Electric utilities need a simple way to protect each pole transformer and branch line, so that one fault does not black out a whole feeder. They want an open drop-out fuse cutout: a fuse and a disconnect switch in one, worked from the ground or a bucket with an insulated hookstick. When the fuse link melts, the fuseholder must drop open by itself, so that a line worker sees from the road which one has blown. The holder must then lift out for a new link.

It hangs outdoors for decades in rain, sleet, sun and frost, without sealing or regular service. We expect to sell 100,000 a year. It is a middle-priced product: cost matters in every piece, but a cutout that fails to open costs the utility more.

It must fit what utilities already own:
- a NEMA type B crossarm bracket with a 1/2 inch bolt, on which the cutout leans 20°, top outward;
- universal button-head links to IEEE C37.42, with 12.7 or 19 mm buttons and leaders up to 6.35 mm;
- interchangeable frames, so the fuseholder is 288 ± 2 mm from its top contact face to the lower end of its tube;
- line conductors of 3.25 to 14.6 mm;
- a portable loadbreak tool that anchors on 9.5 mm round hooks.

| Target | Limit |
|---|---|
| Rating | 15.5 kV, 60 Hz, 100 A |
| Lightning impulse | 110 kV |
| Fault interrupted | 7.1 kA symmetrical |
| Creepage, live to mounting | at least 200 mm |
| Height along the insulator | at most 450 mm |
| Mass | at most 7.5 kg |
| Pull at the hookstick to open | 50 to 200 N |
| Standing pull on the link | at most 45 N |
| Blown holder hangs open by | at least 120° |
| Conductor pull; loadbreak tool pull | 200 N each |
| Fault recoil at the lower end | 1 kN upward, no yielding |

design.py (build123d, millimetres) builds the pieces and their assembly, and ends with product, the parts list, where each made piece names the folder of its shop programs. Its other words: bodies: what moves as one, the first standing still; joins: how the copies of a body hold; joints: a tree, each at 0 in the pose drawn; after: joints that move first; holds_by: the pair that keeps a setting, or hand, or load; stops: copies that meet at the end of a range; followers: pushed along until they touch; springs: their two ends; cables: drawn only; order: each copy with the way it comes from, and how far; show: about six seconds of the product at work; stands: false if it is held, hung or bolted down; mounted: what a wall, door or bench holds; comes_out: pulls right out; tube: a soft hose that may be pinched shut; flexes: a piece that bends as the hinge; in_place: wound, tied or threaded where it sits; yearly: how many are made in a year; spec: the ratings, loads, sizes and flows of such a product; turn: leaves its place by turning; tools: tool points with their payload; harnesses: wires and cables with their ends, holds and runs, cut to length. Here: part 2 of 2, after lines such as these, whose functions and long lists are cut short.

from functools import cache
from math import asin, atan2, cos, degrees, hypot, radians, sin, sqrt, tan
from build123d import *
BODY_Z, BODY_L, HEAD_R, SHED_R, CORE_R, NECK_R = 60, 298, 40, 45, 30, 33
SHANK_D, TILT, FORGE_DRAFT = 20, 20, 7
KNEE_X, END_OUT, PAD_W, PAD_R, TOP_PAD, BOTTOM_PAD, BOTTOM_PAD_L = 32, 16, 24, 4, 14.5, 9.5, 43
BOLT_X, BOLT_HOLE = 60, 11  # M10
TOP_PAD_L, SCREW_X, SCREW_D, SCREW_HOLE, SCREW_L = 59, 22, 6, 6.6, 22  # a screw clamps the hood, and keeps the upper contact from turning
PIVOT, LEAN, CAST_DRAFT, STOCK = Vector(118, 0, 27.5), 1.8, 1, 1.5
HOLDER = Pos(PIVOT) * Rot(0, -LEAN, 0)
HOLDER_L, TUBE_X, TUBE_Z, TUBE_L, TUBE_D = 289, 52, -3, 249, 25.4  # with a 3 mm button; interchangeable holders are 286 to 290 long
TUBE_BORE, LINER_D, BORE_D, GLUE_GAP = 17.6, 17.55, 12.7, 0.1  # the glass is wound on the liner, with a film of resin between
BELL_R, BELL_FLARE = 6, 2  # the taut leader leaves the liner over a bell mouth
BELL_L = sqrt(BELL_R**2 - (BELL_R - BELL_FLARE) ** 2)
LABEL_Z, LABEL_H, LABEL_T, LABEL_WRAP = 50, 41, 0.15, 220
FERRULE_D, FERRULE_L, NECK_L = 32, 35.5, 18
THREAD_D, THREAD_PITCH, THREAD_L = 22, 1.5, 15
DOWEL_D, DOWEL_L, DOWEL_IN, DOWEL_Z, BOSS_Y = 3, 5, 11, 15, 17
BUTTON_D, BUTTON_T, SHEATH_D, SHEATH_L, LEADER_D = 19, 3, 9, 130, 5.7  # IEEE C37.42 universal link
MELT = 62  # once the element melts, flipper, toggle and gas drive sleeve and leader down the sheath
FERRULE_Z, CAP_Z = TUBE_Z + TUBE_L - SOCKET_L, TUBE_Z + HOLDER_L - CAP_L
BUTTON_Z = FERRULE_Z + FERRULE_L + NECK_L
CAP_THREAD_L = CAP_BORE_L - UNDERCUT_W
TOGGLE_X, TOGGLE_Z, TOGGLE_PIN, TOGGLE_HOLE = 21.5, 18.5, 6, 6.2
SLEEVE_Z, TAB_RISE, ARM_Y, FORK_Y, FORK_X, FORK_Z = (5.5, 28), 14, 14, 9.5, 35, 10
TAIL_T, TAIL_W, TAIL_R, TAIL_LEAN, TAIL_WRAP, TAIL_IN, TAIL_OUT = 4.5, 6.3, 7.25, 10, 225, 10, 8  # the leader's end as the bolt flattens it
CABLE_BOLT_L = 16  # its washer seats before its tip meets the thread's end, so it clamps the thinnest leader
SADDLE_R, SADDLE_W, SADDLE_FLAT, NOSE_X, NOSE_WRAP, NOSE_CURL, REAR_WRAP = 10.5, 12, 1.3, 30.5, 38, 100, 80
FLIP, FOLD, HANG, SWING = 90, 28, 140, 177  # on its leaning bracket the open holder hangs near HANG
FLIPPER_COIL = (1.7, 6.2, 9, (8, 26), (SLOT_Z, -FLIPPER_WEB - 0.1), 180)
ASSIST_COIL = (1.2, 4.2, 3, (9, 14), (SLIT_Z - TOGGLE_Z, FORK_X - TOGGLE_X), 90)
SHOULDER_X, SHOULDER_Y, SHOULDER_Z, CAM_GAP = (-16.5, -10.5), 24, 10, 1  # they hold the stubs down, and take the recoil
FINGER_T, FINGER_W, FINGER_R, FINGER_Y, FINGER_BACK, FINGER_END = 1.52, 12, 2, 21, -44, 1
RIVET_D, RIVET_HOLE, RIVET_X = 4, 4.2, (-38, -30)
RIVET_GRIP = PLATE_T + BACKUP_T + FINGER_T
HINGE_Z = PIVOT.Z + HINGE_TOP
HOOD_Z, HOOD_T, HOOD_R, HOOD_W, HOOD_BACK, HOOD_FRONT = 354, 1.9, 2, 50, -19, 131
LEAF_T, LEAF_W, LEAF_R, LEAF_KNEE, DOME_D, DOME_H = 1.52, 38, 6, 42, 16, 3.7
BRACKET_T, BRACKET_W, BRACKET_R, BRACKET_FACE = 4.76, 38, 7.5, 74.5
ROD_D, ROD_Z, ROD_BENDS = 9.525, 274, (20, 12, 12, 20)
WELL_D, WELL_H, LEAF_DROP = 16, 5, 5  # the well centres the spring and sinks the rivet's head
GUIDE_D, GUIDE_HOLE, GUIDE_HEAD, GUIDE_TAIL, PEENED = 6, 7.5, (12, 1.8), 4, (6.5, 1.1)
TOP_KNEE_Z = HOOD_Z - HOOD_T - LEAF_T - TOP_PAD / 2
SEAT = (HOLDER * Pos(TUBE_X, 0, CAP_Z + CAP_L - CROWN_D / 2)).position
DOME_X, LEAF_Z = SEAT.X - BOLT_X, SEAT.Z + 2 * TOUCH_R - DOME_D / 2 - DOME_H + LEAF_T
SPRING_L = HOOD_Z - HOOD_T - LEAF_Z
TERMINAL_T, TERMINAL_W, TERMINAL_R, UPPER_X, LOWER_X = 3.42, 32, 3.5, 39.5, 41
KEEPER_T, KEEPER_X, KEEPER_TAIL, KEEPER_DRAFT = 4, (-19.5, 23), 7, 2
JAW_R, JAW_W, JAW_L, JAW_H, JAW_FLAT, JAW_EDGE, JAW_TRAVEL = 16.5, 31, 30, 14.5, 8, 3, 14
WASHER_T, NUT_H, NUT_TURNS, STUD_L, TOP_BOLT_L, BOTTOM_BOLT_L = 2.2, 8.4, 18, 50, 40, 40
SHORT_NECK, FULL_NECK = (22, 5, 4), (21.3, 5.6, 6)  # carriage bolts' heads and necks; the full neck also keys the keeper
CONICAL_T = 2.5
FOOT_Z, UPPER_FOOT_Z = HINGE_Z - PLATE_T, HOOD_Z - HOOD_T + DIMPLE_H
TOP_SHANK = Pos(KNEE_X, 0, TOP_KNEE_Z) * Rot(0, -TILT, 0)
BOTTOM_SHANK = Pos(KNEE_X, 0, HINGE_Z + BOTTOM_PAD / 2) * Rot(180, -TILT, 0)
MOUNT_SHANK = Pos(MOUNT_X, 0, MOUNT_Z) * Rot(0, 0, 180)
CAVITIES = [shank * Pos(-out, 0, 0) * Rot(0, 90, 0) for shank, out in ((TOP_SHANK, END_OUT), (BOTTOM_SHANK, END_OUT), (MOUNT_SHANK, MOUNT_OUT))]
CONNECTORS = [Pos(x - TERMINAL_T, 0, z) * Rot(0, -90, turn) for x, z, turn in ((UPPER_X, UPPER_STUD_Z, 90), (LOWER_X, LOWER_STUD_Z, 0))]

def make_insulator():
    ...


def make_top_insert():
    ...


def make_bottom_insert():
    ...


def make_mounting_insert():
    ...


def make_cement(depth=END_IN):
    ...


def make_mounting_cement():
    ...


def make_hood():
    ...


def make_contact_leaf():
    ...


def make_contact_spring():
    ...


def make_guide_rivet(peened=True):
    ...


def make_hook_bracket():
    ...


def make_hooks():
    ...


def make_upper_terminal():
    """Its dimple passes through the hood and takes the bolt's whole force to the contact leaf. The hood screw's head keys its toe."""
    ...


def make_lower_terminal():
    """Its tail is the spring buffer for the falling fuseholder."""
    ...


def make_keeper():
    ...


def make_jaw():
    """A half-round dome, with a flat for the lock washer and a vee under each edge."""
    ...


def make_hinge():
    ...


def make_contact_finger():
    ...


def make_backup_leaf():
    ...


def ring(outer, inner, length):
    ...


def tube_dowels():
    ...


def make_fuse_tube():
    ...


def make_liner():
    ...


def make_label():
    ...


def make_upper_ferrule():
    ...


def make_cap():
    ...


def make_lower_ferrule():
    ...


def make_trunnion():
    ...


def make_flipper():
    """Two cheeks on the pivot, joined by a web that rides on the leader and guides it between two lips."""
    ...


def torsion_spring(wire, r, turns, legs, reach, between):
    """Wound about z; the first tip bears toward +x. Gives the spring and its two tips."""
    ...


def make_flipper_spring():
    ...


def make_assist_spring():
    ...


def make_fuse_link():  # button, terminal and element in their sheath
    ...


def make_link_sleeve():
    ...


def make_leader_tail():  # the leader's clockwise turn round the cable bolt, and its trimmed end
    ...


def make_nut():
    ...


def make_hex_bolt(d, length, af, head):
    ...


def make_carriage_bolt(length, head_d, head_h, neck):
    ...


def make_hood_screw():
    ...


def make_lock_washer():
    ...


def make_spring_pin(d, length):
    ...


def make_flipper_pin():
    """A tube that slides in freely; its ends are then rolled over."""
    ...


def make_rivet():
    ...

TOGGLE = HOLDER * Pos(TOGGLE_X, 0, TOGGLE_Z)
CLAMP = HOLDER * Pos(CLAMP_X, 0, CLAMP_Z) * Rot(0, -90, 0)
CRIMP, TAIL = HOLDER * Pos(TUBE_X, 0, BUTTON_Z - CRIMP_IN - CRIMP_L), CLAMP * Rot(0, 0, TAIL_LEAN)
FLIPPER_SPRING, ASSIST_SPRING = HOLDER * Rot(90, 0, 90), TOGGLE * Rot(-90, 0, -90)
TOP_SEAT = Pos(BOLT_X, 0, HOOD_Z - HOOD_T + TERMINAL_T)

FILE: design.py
BOTTOM_SEAT, CONICAL_SEAT = Pos(BOLT_X, 0, HINGE_Z + BOTTOM_PAD), Pos(BOLT_X, 0, FOOT_Z - TERMINAL_T - CONICAL_T)
JAW_SEATS = [place * Pos(0, 0, KEEPER_T + JAW_H) for place in CONNECTORS]
BRACKET_Z = TOP_KNEE_Z - TOP_PAD / 2
HOOKS = Pos(BOLT_X + BRACKET_FACE + ROD_D / 2, 0, ROD_Z)

if __name__ == "__main__":
    cement, keeper, jaw, nut, washer, rivet = make_cement(), make_keeper(), make_jaw(), make_nut(), make_lock_washer(), make_rivet()
    finger, backup, stud, dowel = make_contact_finger(), make_backup_leaf(), make_carriage_bolt(STUD_L, *FULL_NECK), make_spring_pin(DOWEL_D, DOWEL_L)
    assembly = Compound(children=[
        Pos(0, 0, BODY_Z) * make_insulator(),  # Insulator-1
        TOP_SHANK * Rot(0, TILT, 0) * make_top_insert(),  # Top insert-1
        BOTTOM_SHANK * Rot(0, TILT, 0) * make_bottom_insert(),  # Bottom insert-1
        MOUNT_SHANK * Rot(0, TILT, 0) * make_mounting_insert(),  # Mounting insert-1
        *[place * cement for place in CAVITIES[:2]],  # Cement
        CAVITIES[2] * make_mounting_cement(),  # Mounting cement-1
        Pos(BOLT_X, 0, HOOD_Z) * Rot(180, 0, 0) * make_hood(),  # Hood-1
        Pos(BOLT_X, 0, HOOD_Z - HOOD_T) * make_contact_leaf(),  # Contact leaf-1
        Pos(SEAT.X, 0, LEAF_Z) * make_contact_spring(),  # Contact spring-1
        Pos(SEAT.X, 0, LEAF_Z + DOME_H) * make_guide_rivet(),  # Guide rivet-1
        Pos(BOLT_X, 0, BRACKET_Z) * make_hook_bracket(),  # Hook bracket-1
        HOOKS * make_hooks(),  # Hooks-1
        Pos(BOLT_X, 0, BRACKET_Z - BRACKET_T) * Rot(180, 0, 0) * make_carriage_bolt(TOP_BOLT_L, *SHORT_NECK),  # Top bolt-1
        Pos(BOLT_X + SCREW_X, 0, HOOD_Z) * make_hood_screw(),  # Hood screw-1
        Pos(BOLT_X, 0, UPPER_FOOT_Z) * make_upper_terminal(),  # Upper terminal-1
        Pos(BOLT_X, 0, FOOT_Z) * make_lower_terminal(),  # Lower terminal-1
        *[place * keeper for place in CONNECTORS],  # Keeper
        *[place * Pos(0, 0, KEEPER_T) * jaw for place in CONNECTORS],  # Jaw
        *[place * Pos(0, 0, -TERMINAL_T) * Rot(180, 0, 0) * stud for place in CONNECTORS],  # Connector bolt
        *[place * washer for place in (*JAW_SEATS, TOP_SEAT, BOTTOM_SEAT)],  # Lock washer
        *[place * Pos(0, 0, WASHER_T) * nut for place in (JAW_SEATS[0], JAW_SEATS[1] * Rot(0, 0, 30), TOP_SEAT)],  # Nut
        CONICAL_SEAT * ring(23, 10.5, CONICAL_T),  # Conical washer-1
        CONICAL_SEAT * Pos(0, 0, -NUT_H) * nut,  # Nut-4
        BOTTOM_SEAT * Pos(0, 0, WASHER_T) * make_hex_bolt(10, BOTTOM_BOLT_L, 16, 6.4),  # Bottom bolt-1
        Pos(PIVOT) * make_hinge(),  # Hinge-1
        *[Pos(PIVOT) * Pos(0, y, 0) * backup for y in (-FINGER_Y, FINGER_Y)],  # Backup leaf
        *[Pos(PIVOT) * Pos(0, y, 0) * finger for y in (-FINGER_Y, FINGER_Y)],  # Contact finger
        *[Pos(PIVOT.X + x, y, HINGE_Z + FINGER_T) * rivet for y in (-FINGER_Y, FINGER_Y) for x in RIVET_X],  # Rivet
        HOLDER * Pos(TUBE_X, 0, TUBE_Z) * make_fuse_tube(),  # Fuse tube-1
        HOLDER * Pos(TUBE_X, 0, TUBE_Z) * make_liner(),  # Liner-1
        HOLDER * Pos(TUBE_X, 0, LABEL_Z) * Rot(0, 0, 190) * make_label(),  # Label-1
        HOLDER * Pos(TUBE_X, 0, FERRULE_Z) * make_upper_ferrule(),  # Upper ferrule-1
        HOLDER * make_lower_ferrule(),  # Lower ferrule-1
        *[HOLDER * Pos(TUBE_X, 0, TUBE_Z) * place * Pos(0, 0, DOWEL_L / 2) * dowel for place in tube_dowels()],  # Ferrule pin
        HOLDER * Pos(TUBE_X, 0, BUTTON_Z) * make_fuse_link(),  # Fuse link-1
        CRIMP * make_link_sleeve(),  # Link sleeve-1
        HOLDER * Pos(TUBE_X, 0, CAP_Z) * make_cap(),  # Cap-1
        HOLDER * make_trunnion(),  # Trunnion-1
        TOGGLE * Rot(90, 0, 90) * make_spring_pin(TOGGLE_PIN, 2 * ARM_Y),  # Toggle pin-1
        ASSIST_SPRING * make_assist_spring(),  # Assist spring-1
        HOLDER * make_flipper(),  # Flipper-1
        HOLDER * Rot(90, 0, 90) * make_flipper_pin(),  # Flipper pin-1
        FLIPPER_SPRING * make_flipper_spring(),  # Flipper spring-1
        TAIL * make_leader_tail(),  # Leader tail-1
        CLAMP * Pos(0, 0, TAIL_T) * ring(21, 8.4, 1.6),  # Cable washer-1
        CLAMP * Pos(0, 0, TAIL_T + 1.6) * make_hex_bolt(8, CABLE_BOLT_L, 13, 5.3),  # Cable bolt-1
    ])


def at(place, x=0, y=0, z=0):
    return list((place * Pos(x, y, z)).position)


def way(x, y, z):
    return at(Rot(0, -LEAN, 0), x, y, z)


def copies(name, *numbers):
    return [f"{name}-{n}" for n in numbers]


def put(names, source, travel):
    return {"put": [names] if isinstance(names, str) else names, "from": source, "travel": travel}


def connector(n):
    return [put(f"Connector bolt-{n}", FRONT, 55), *[put(f"{name}-{n}", BEHIND, 55) for name in ("Keeper", "Jaw", "Lock washer", "Nut")]]


def thread(male, d, pitch, start, end):
    return [{"male": male, "d": d, "pitch": pitch, "from": start, "to": end}]


def carriage_bolt(length, standard, finish):
    return {"bought": f"carriage bolt M10 x {length}, {standard}, full thread", "material": finish, "finish": finish,
            "threads": thread(True, 10, 1.5, [0, 0, -length], [0, 0, -6])}


def spring_pin(d, length):
    return {"bought": f"slotted spring pin ISO 8752 {d} x {length}, stainless", "material": "stainless spring steel 301", "finish": "stainless steel"}


GALVANISED, BRONZE, TIN, SILVER, STAINLESS = "zinc steel", "bronze", "tin", "silver", "stainless steel"
MADE = {
    "Insulator": ("porcelain", "#9a9087 glaze"),
    "Top insert": ("structural steel S355", GALVANISED),
    "Bottom insert": ("structural steel S355", GALVANISED),
    "Mounting insert": ("structural steel S355", GALVANISED),
    "Cement": ("cement", "#66625a cement"),  # sulphur cement
    "Mounting cement": ("cement", "#66625a cement"),
    "Hood": ("mild steel S235", GALVANISED),
    "Contact leaf": ("copper CuCr1Zr", SILVER),
    "Contact spring": ("stainless steel 304", STAINLESS),  # hard-drawn spring wire
    "Guide rivet": ("stainless steel 304", STAINLESS),
    "Hook bracket": ("structural steel S355", GALVANISED),
    "Hooks": ("structural steel S355", GALVANISED),
    "Upper terminal": ("copper CuCr1Zr", TIN),
    "Lower terminal": ("phosphor bronze", TIN),
    "Keeper": ("phosphor bronze", TIN),
    "Jaw": ("phosphor bronze", TIN),
    "Hinge": ("phosphor bronze", BRONZE),  # tinned on the seats of fingers and terminal only
    "Backup leaf": ("stainless spring steel 301", STAINLESS),
    "Contact finger": ("copper CuCr1Zr", SILVER),
    "Fuse tube": ("insulation winding", "#655c5e paint"),  # epoxy glass
    "Liner": ("insulation winding", "#a08c78 plastic"),  # arc-quenching fibre
    "Label": ("polyester film", "#dcd6da plastic"),
    "Upper ferrule": ("phosphor bronze", BRONZE),
    "Lower ferrule": ("phosphor bronze", BRONZE),
    "Cap": ("brass C360", SILVER),
    "Trunnion": ("phosphor bronze", BRONZE),  # silvered on its lobes and cable seat only
    "Flipper": ("stainless steel 304", STAINLESS),
    "Flipper pin": ("stainless steel 304", STAINLESS),
    "Flipper spring": ("stainless spring steel 301", STAINLESS),
    "Assist spring": ("stainless spring steel 301", STAINLESS),
}
pieces = {name: {"folder": name.lower().replace(" ", "_"), "material": material, "finish": finish} for name, (material, finish) in MADE.items()}
pieces["Upper ferrule"]["threads"] = thread(True, THREAD_D, THREAD_PITCH, [0, 0, FERRULE_L + NECK_L], [0, 0, FERRULE_L + NECK_L - THREAD_L])
pieces["Cap"]["threads"] = thread(False, THREAD_D, THREAD_PITCH, [0, 0, 0], [0, 0, CAP_THREAD_L])
pieces["Guide rivet"]["set"] = pieces["Flipper pin"]["set"] = True
pieces |= {
    "Top bolt": carriage_bolt(TOP_BOLT_L, "ISO 8678, short neck", GALVANISED),
    "Connector bolt": carriage_bolt(STUD_L, "GB/T 12, small head", STAINLESS),
    "Bottom bolt": {"bought": f"ISO4017 M10x{BOTTOM_BOLT_L}", "material": GALVANISED, "finish": GALVANISED},
    "Nut": {"bought": "ISO4032 M10", "material": STAINLESS, "finish": STAINLESS},
    "Lock washer": {"bought": "spring lock washer M10, DIN 127 B, 10.2 x 18.1 x 2.2", "material": STAINLESS, "finish": STAINLESS},
    "Conical washer": {"bought": "conical spring washer M10, DIN 6796, 10.5 x 23 x 2.5", "material": STAINLESS, "finish": STAINLESS},
    "Rivet": {"bought": f"RIVET {RIVET_D}x{RIVET_GRIP:g}", "material": "copper", "finish": "copper"},
    "Hood screw": {"bought": f"ISO7380 M{SCREW_D}x{SCREW_L}", "material": STAINLESS, "finish": STAINLESS},
    "Ferrule pin": spring_pin(DOWEL_D, DOWEL_L),
    "Toggle pin": spring_pin(TOGGLE_PIN, 2 * ARM_Y),
    "Cable bolt": {"bought": f"ISO4017 M8x{CABLE_BOLT_L}", "material": STAINLESS, "finish": STAINLESS},
    "Cable washer": {"bought": "flat washer M8, BS 4320 form C, 8.4 x 21 x 1.6", "material": STAINLESS, "finish": STAINLESS},
    **{name: {"bought": "universal button-head fuse link, type K, 100 A 15 kV", "material": "copper", "finish": TIN, "grams": grams}
       for name, grams in (("Fuse link", 20), ("Link sleeve", 6))},
    "Leader tail": {"bought": "stranded copper cable 16 mm2, the end of the link's leader", "material": "copper", "finish": TIN, "grams": 6},  # it comes with the link
}

ABOVE, BELOW, BEHIND, FRONT, NEAR, FAR = [0, 0, 1], [0, 0, -1], [-1, 0, 0], [1, 0, 0], [0, -1, 0], [0, 1, 0]
FLIPPER_TIPS = [at(FLIPPER_SPRING * tip) for tip in torsion_spring(*FLIPPER_COIL)[1]]
ASSIST_TIPS = [at(ASSIST_SPRING * tip) for tip in torsion_spring(*ASSIST_COIL)[1]]
# The leader's middle line: down the bore, over the bell mouth, round the flipper's nose and tail, and up to the cable bolt
LEADER_R, LEADER_L = SADDLE_R + LEADER_D / 2, 301
BELL = HOLDER * Pos(TUBE_X - BORE_D / 2 - BELL_R, 0, TUBE_Z + BELL_L)
LEADER_WAY = [*[at(BELL * Rot(0, turn, 0), x=BELL_R + LEADER_D / 2) for turn in (0, 45)],
              *[at(HOLDER * Pos(x, y, 0) * Rot(0, turn, 0), z=-LEADER_R) for x, y, turn in ((NOSE_X, 0, -30), (NOSE_X, 0, 0), (0, 1, 0), (0, 2, 35), (0, 3, 70))]]
LEADER_END = TAIL * Pos(0.5 - TAIL_IN, TAIL_R, TAIL_T / 2) * Rot(0, REAR_WRAP - 90, 0)
ENDS = ((1, "upper"), (2, "lower"))
SOCKETS = (("Top insert-1", "Cement-1", TOP_SHANK), ("Bottom insert-1", "Cement-2", BOTTOM_SHANK), ("Mounting insert-1", "Mounting cement-1", MOUNT_SHANK))

product = {
    "name": "Drop-out fuse cutout, 15.5 kV, 100 A",
    "yearly": 100000,
    "pieces": pieces,
    "stands": False,
    "mounted": ["Mounting insert-1"],
    "bodies": {
        "frame": ["Insulator-1"],
        "trunnion": ["Trunnion-1", "Flipper pin-1", "Flipper spring-1", "Assist spring-1", "Leader tail-1", "Cable washer-1", "Cable bolt-1"],
        "tube": ["Fuse tube-1", "Liner-1", "Label-1", "Upper ferrule-1", "Lower ferrule-1", "Toggle pin-1", "Fuse link-1", "Cap-1", *copies("Ferrule pin", 1, 2, 3, 4)],
        "sleeve": ["Link sleeve-1"],
        "flipper": ["Flipper-1"],
        "leaf": ["Contact leaf-1", "Guide rivet-1"],
        **{f"{end} bolt": [f"Connector bolt-{n}"] for n, end in ENDS},
        **{f"{end} nut": [f"Nut-{n}"] for n, end in ENDS},
        **{f"{end} jaw": [f"Jaw-{n}", f"Lock washer-{n}"] for n, end in ENDS},
    },
    "joins": [
        # The keys of cavities and shanks hold the cement, whether it sticks or not
        *[[plug, other, "glue"] for insert, plug, _ in SOCKETS for other in ("Insulator-1", insert)],
        ["Hooks-1", "Hook bracket-1", "weld"],  # MIG, along the cross piece
        ["Guide rivet-1", "Contact leaf-1", "stake"],
        *[[name, "Fuse tube-1", "glue"] for name in ("Liner-1", "Label-1", "Upper ferrule-1", "Lower ferrule-1")],
        *[[f"Ferrule pin-{n}", "Lower ferrule-1" if n < 3 else "Upper ferrule-1", "press"] for n in (1, 2, 3, 4)],
        ["Toggle pin-1", "Lower ferrule-1", "press"],
        ["Flipper pin-1", "Trunnion-1", "stake"],
    ],
    "joints": [
        {"name": "swing", "type": "hinge", "on": "frame", "moves": "trunnion", "at": list(PIVOT), "axis": FAR, "range": [0, SWING],
         "holds_by": ["Contact leaf-1", "Cap-1"]},  # it is captive until it hangs open
        # The element holds the sleeve, the sleeve the taut leader, and the leader the flipper, until the element melts
        {"name": "melt", "type": "slide", "on": "tube", "moves": "sleeve", "at": at(CRIMP), "axis": way(0, 0, -1), "range": [0, MELT],
         "comes_out": True, "holds_by": ["Fuse link-1", "Link sleeve-1"]},
        {"name": "flip", "type": "hinge", "on": "trunnion", "moves": "flipper", "at": list(PIVOT), "axis": FAR, "range": [0, FLIP], "after": {"melt": MELT}},
        {"name": "fold", "type": "hinge", "on": "trunnion", "moves": "tube", "at": at(TOGGLE), "axis": NEAR, "range": [0, FOLD],
         "after": {"melt": MELT, "flip": FLIP, "swing": 60}, "holds_by": ["Flipper-1", "Lower ferrule-1"]},
        # The leaf's tail is bolted to the frame, and it bends along its length, not at its knee alone
        {"name": "leaf", "type": "hinge", "on": "frame", "moves": "leaf", "at": [BOLT_X + LEAF_KNEE, 0, HOOD_Z - HOOD_T - LEAF_T], "axis": NEAR,
         "range": [-degrees(LEAF_DROP / (DOME_X + GUIDE_HEAD[0] / 2 - LEAF_KNEE)), 5], "flexes": "Contact leaf-1"},
        *[{"name": f"{end} bolt", "type": "slide", "on": "frame", "moves": f"{end} bolt", "at": at(JAW_SEATS[n - 1]), "axis": FRONT,
           "range": [0, JAW_TRAVEL], "after": {f"{end} nut": 360 * JAW_TRAVEL / 1.5}} for n, end in ENDS],
        *[{"name": f"{end} nut", "type": "screw", "on": f"{end} bolt", "moves": f"{end} nut", "at": at(JAW_SEATS[n - 1]), "axis": BEHIND,
           "pitch": 1.5, "range": [0, 360 * NUT_TURNS], "comes_out": True} for n, end in ENDS],
        # A jaw slides on two like conductors; on a single one it also rocks, up to 27 degrees
        *[{"name": f"{end} jaw", "type": "slide", "on": "frame", "moves": f"{end} jaw", "at": at(JAW_SEATS[n - 1]), "axis": BEHIND,
           "range": [0, JAW_TRAVEL], "after": {f"{end} nut": 360 * JAW_TRAVEL / 1.5}, "holds_by": [f"Nut-{n}", f"Lock washer-{n}"]} for n, end in ENDS],
    ],
    "stops": [
        {"joint": "swing", "at": SWING, "between": ["Lower ferrule-1", "Lower terminal-1"]},
        {"joint": "flip", "at": FLIP, "between": ["Flipper-1", "Trunnion-1"]},
        {"joint": "fold", "at": 0, "between": ["Lower ferrule-1", "Trunnion-1"]},
        {"joint": "fold", "at": FOLD, "between": ["Lower ferrule-1", "Trunnion-1"]},
    ],
    "followers": [{"joint": "leaf", "between": ["Contact leaf-1", "Cap-1"], "toward": -1}],
    "springs": [
        {"copy": "Contact spring-1", "from": ["frame", [SEAT.X, 0, LEAF_Z + SPRING_L]], "to": ["leaf", [SEAT.X, 0, LEAF_Z]]},
        {"copy": "Flipper spring-1", "from": ["trunnion", FLIPPER_TIPS[0]], "to": ["flipper", FLIPPER_TIPS[1]]},
        {"copy": "Assist spring-1", "from": ["trunnion", ASSIST_TIPS[0]], "to": ["tube", ASSIST_TIPS[1]]},
    ],
    # The link's leader is the only wire: net LOAD, from the element to the trunnion. The line and load conductors are the utility's
    # It is pulled taut, and nothing but the cable bolt grips it, since it must fly out of the tube
    "harnesses": [{
        "name": "Leader", "after": "Leader tail-1",
        "ends": {"link": {"on": "Link sleeve-1", "by": "lead", "at": at(CRIMP), "out": way(0, 0, -1)},
                 "bolt": {"on": "Leader tail-1", "by": "screw", "at": at(LEADER_END), "out": list(-LEADER_END.x_axis.direction), "amps": 100, "mm2": 16}},
        "runs": [["link", LEADER_L, *LEADER_WAY, "bolt"]],
        "cables": [{"kind": "16 mm2 flex uninsulated copper rope, tinned grey", "d": LEADER_D, "from": "link", "to": "bolt", "amps": 100}]}],
    "order": [
        {"put": ["Insulator-1"]},
        *[step for insert, plug, shank in SOCKETS for step in (put(insert, list(shank.x_axis.direction), 90), {"put": [plug], "in_place": "poured"})],
        {"group": "hooks", "steps": [{"put": ["Hook bracket-1"]}, put("Hooks-1", FRONT, 30)]},
        {"group": "contact", "steps": [{"put": ["Contact leaf-1"]}, put("Contact spring-1", ABOVE, 50), put("Hood-1", ABOVE, 40), put("Guide rivet-1", ABOVE, 60)]},
        {"group": "hinge", "steps": [{"put": ["Hinge-1"]}, put(copies("Backup leaf", 1, 2), BELOW, 60), put(copies("Contact finger", 1, 2), ABOVE, 60),
                                     put(copies("Rivet", 1, 2, 3, 4), ABOVE, 30)]},
        put("@hinge", BELOW, 30), put("Lower terminal-1", BELOW, 60), put("Lock washer-4", ABOVE, 20), put("Bottom bolt-1", ABOVE, 50),
        put("Conical washer-1", BELOW, 20), put("Nut-4", BELOW, 20), *connector(2),
        {"group": "fuseholder", "steps": [
            {"put": ["Liner-1"]}, {"put": ["Fuse tube-1"], "in_place": "wound"}, put("Upper ferrule-1", way(0, 0, 1), 65), put("Lower ferrule-1", way(0, 0, -1), 50),
            put(copies("Ferrule pin", 1, 3), NEAR, 15), put(copies("Ferrule pin", 2, 4), FAR, 15), {"put": ["Label-1"], "in_place": "wound"},
            put("Assist spring-1", way(-1, 0, 0), 30), put("Trunnion-1", way(0, 0, 1), 60), put("Toggle pin-1", NEAR, 60),
            put("Flipper spring-1", way(0, 0, -1), 30), put("Flipper-1", way(0, 0, -1), 30), put("Flipper pin-1", NEAR, 85),
            put(["Fuse link-1", "Link sleeve-1"], way(0, 0, 1), SHEATH_L + 5), put("Cap-1", way(0, 0, 1), 25),
            put("Leader tail-1", way(-1, 0, 0), 20), put("Cable washer-1", way(-1, 0, 0), 20), put("Cable bolt-1", way(-1, 0, 0), 30)]},
        put("@hooks", [1, 0, -1], 60), put("Top bolt-1", BELOW, 45),
        {"put": ["@fuseholder"], "turn": {"at": list(PIVOT), "axis": FAR, "angle": HANG}, "path": [[0, 0, 36], [100, 0, 0]]},
        # The upper contact is bolted down over the closed fuseholder, whose cap lines it up
        put("@contact", ABOVE, 70), put("Hood screw-1", ABOVE, 30), put("Upper terminal-1", ABOVE, 30), put("Lock washer-3", ABOVE, 30), put("Nut-3", ABOVE, 30),
        *connector(1),
    ],
    "show": [
        {"move": {"melt": MELT, "flip": FLIP}, "seconds": 0.7},
        {"move": {"swing": FOLD, "fold": FOLD}, "seconds": 0.9},
        {"move": {"swing": SWING, "fold": 0}, "seconds": 1.8},
        {"move": {"melt": 0, "flip": 0}, "seconds": 0.7},
        {"move": {"swing": 0}, "seconds": 1.8},
    ],
    "spec": {
        "volts": 15500, "amps": 100, "hz": 60, "ka": 7.1, "bil_kv": 110, "watts_lost": 12, "cooling": "AN", "grams": 6700,
        "loads": [{"joint": "swing", "newtons": 200},  # the hookstick
                  {"on": "Hooks-1", "newtons": 200, "way": BELOW, "at": at(HOOKS, 60, 30, 4)},  # the loadbreak tool
                  {"on": "Hinge-1", "newtons": 1000, "way": ABOVE, "at": at(Pos(PIVOT), SHOULDER_X[1], SHOULDER_Y, SHOULDER_Z)},  # recoil in a fault
                  {"on": "Upper terminal-1", "newtons": 200, "way": BEHIND, "at": at(CONNECTORS[0])},  # the conductors
                  {"on": "Lower terminal-1", "newtons": 200, "way": BEHIND, "at": at(CONNECTORS[1])}],
        "mates": [["Mounting insert-1", "NEMA type B crossarm bracket"], ["Upper ferrule-1", "universal button-head link"],
                  ["Jaw-1", "conductor 3.25 to 14.6"], ["Jaw-2", "conductor 3.25 to 14.6"]],
        "swap": {"pull": ABOVE, "grip": "Trunnion-1", "release": "swing", "live": True, "tools": True},
    },
}
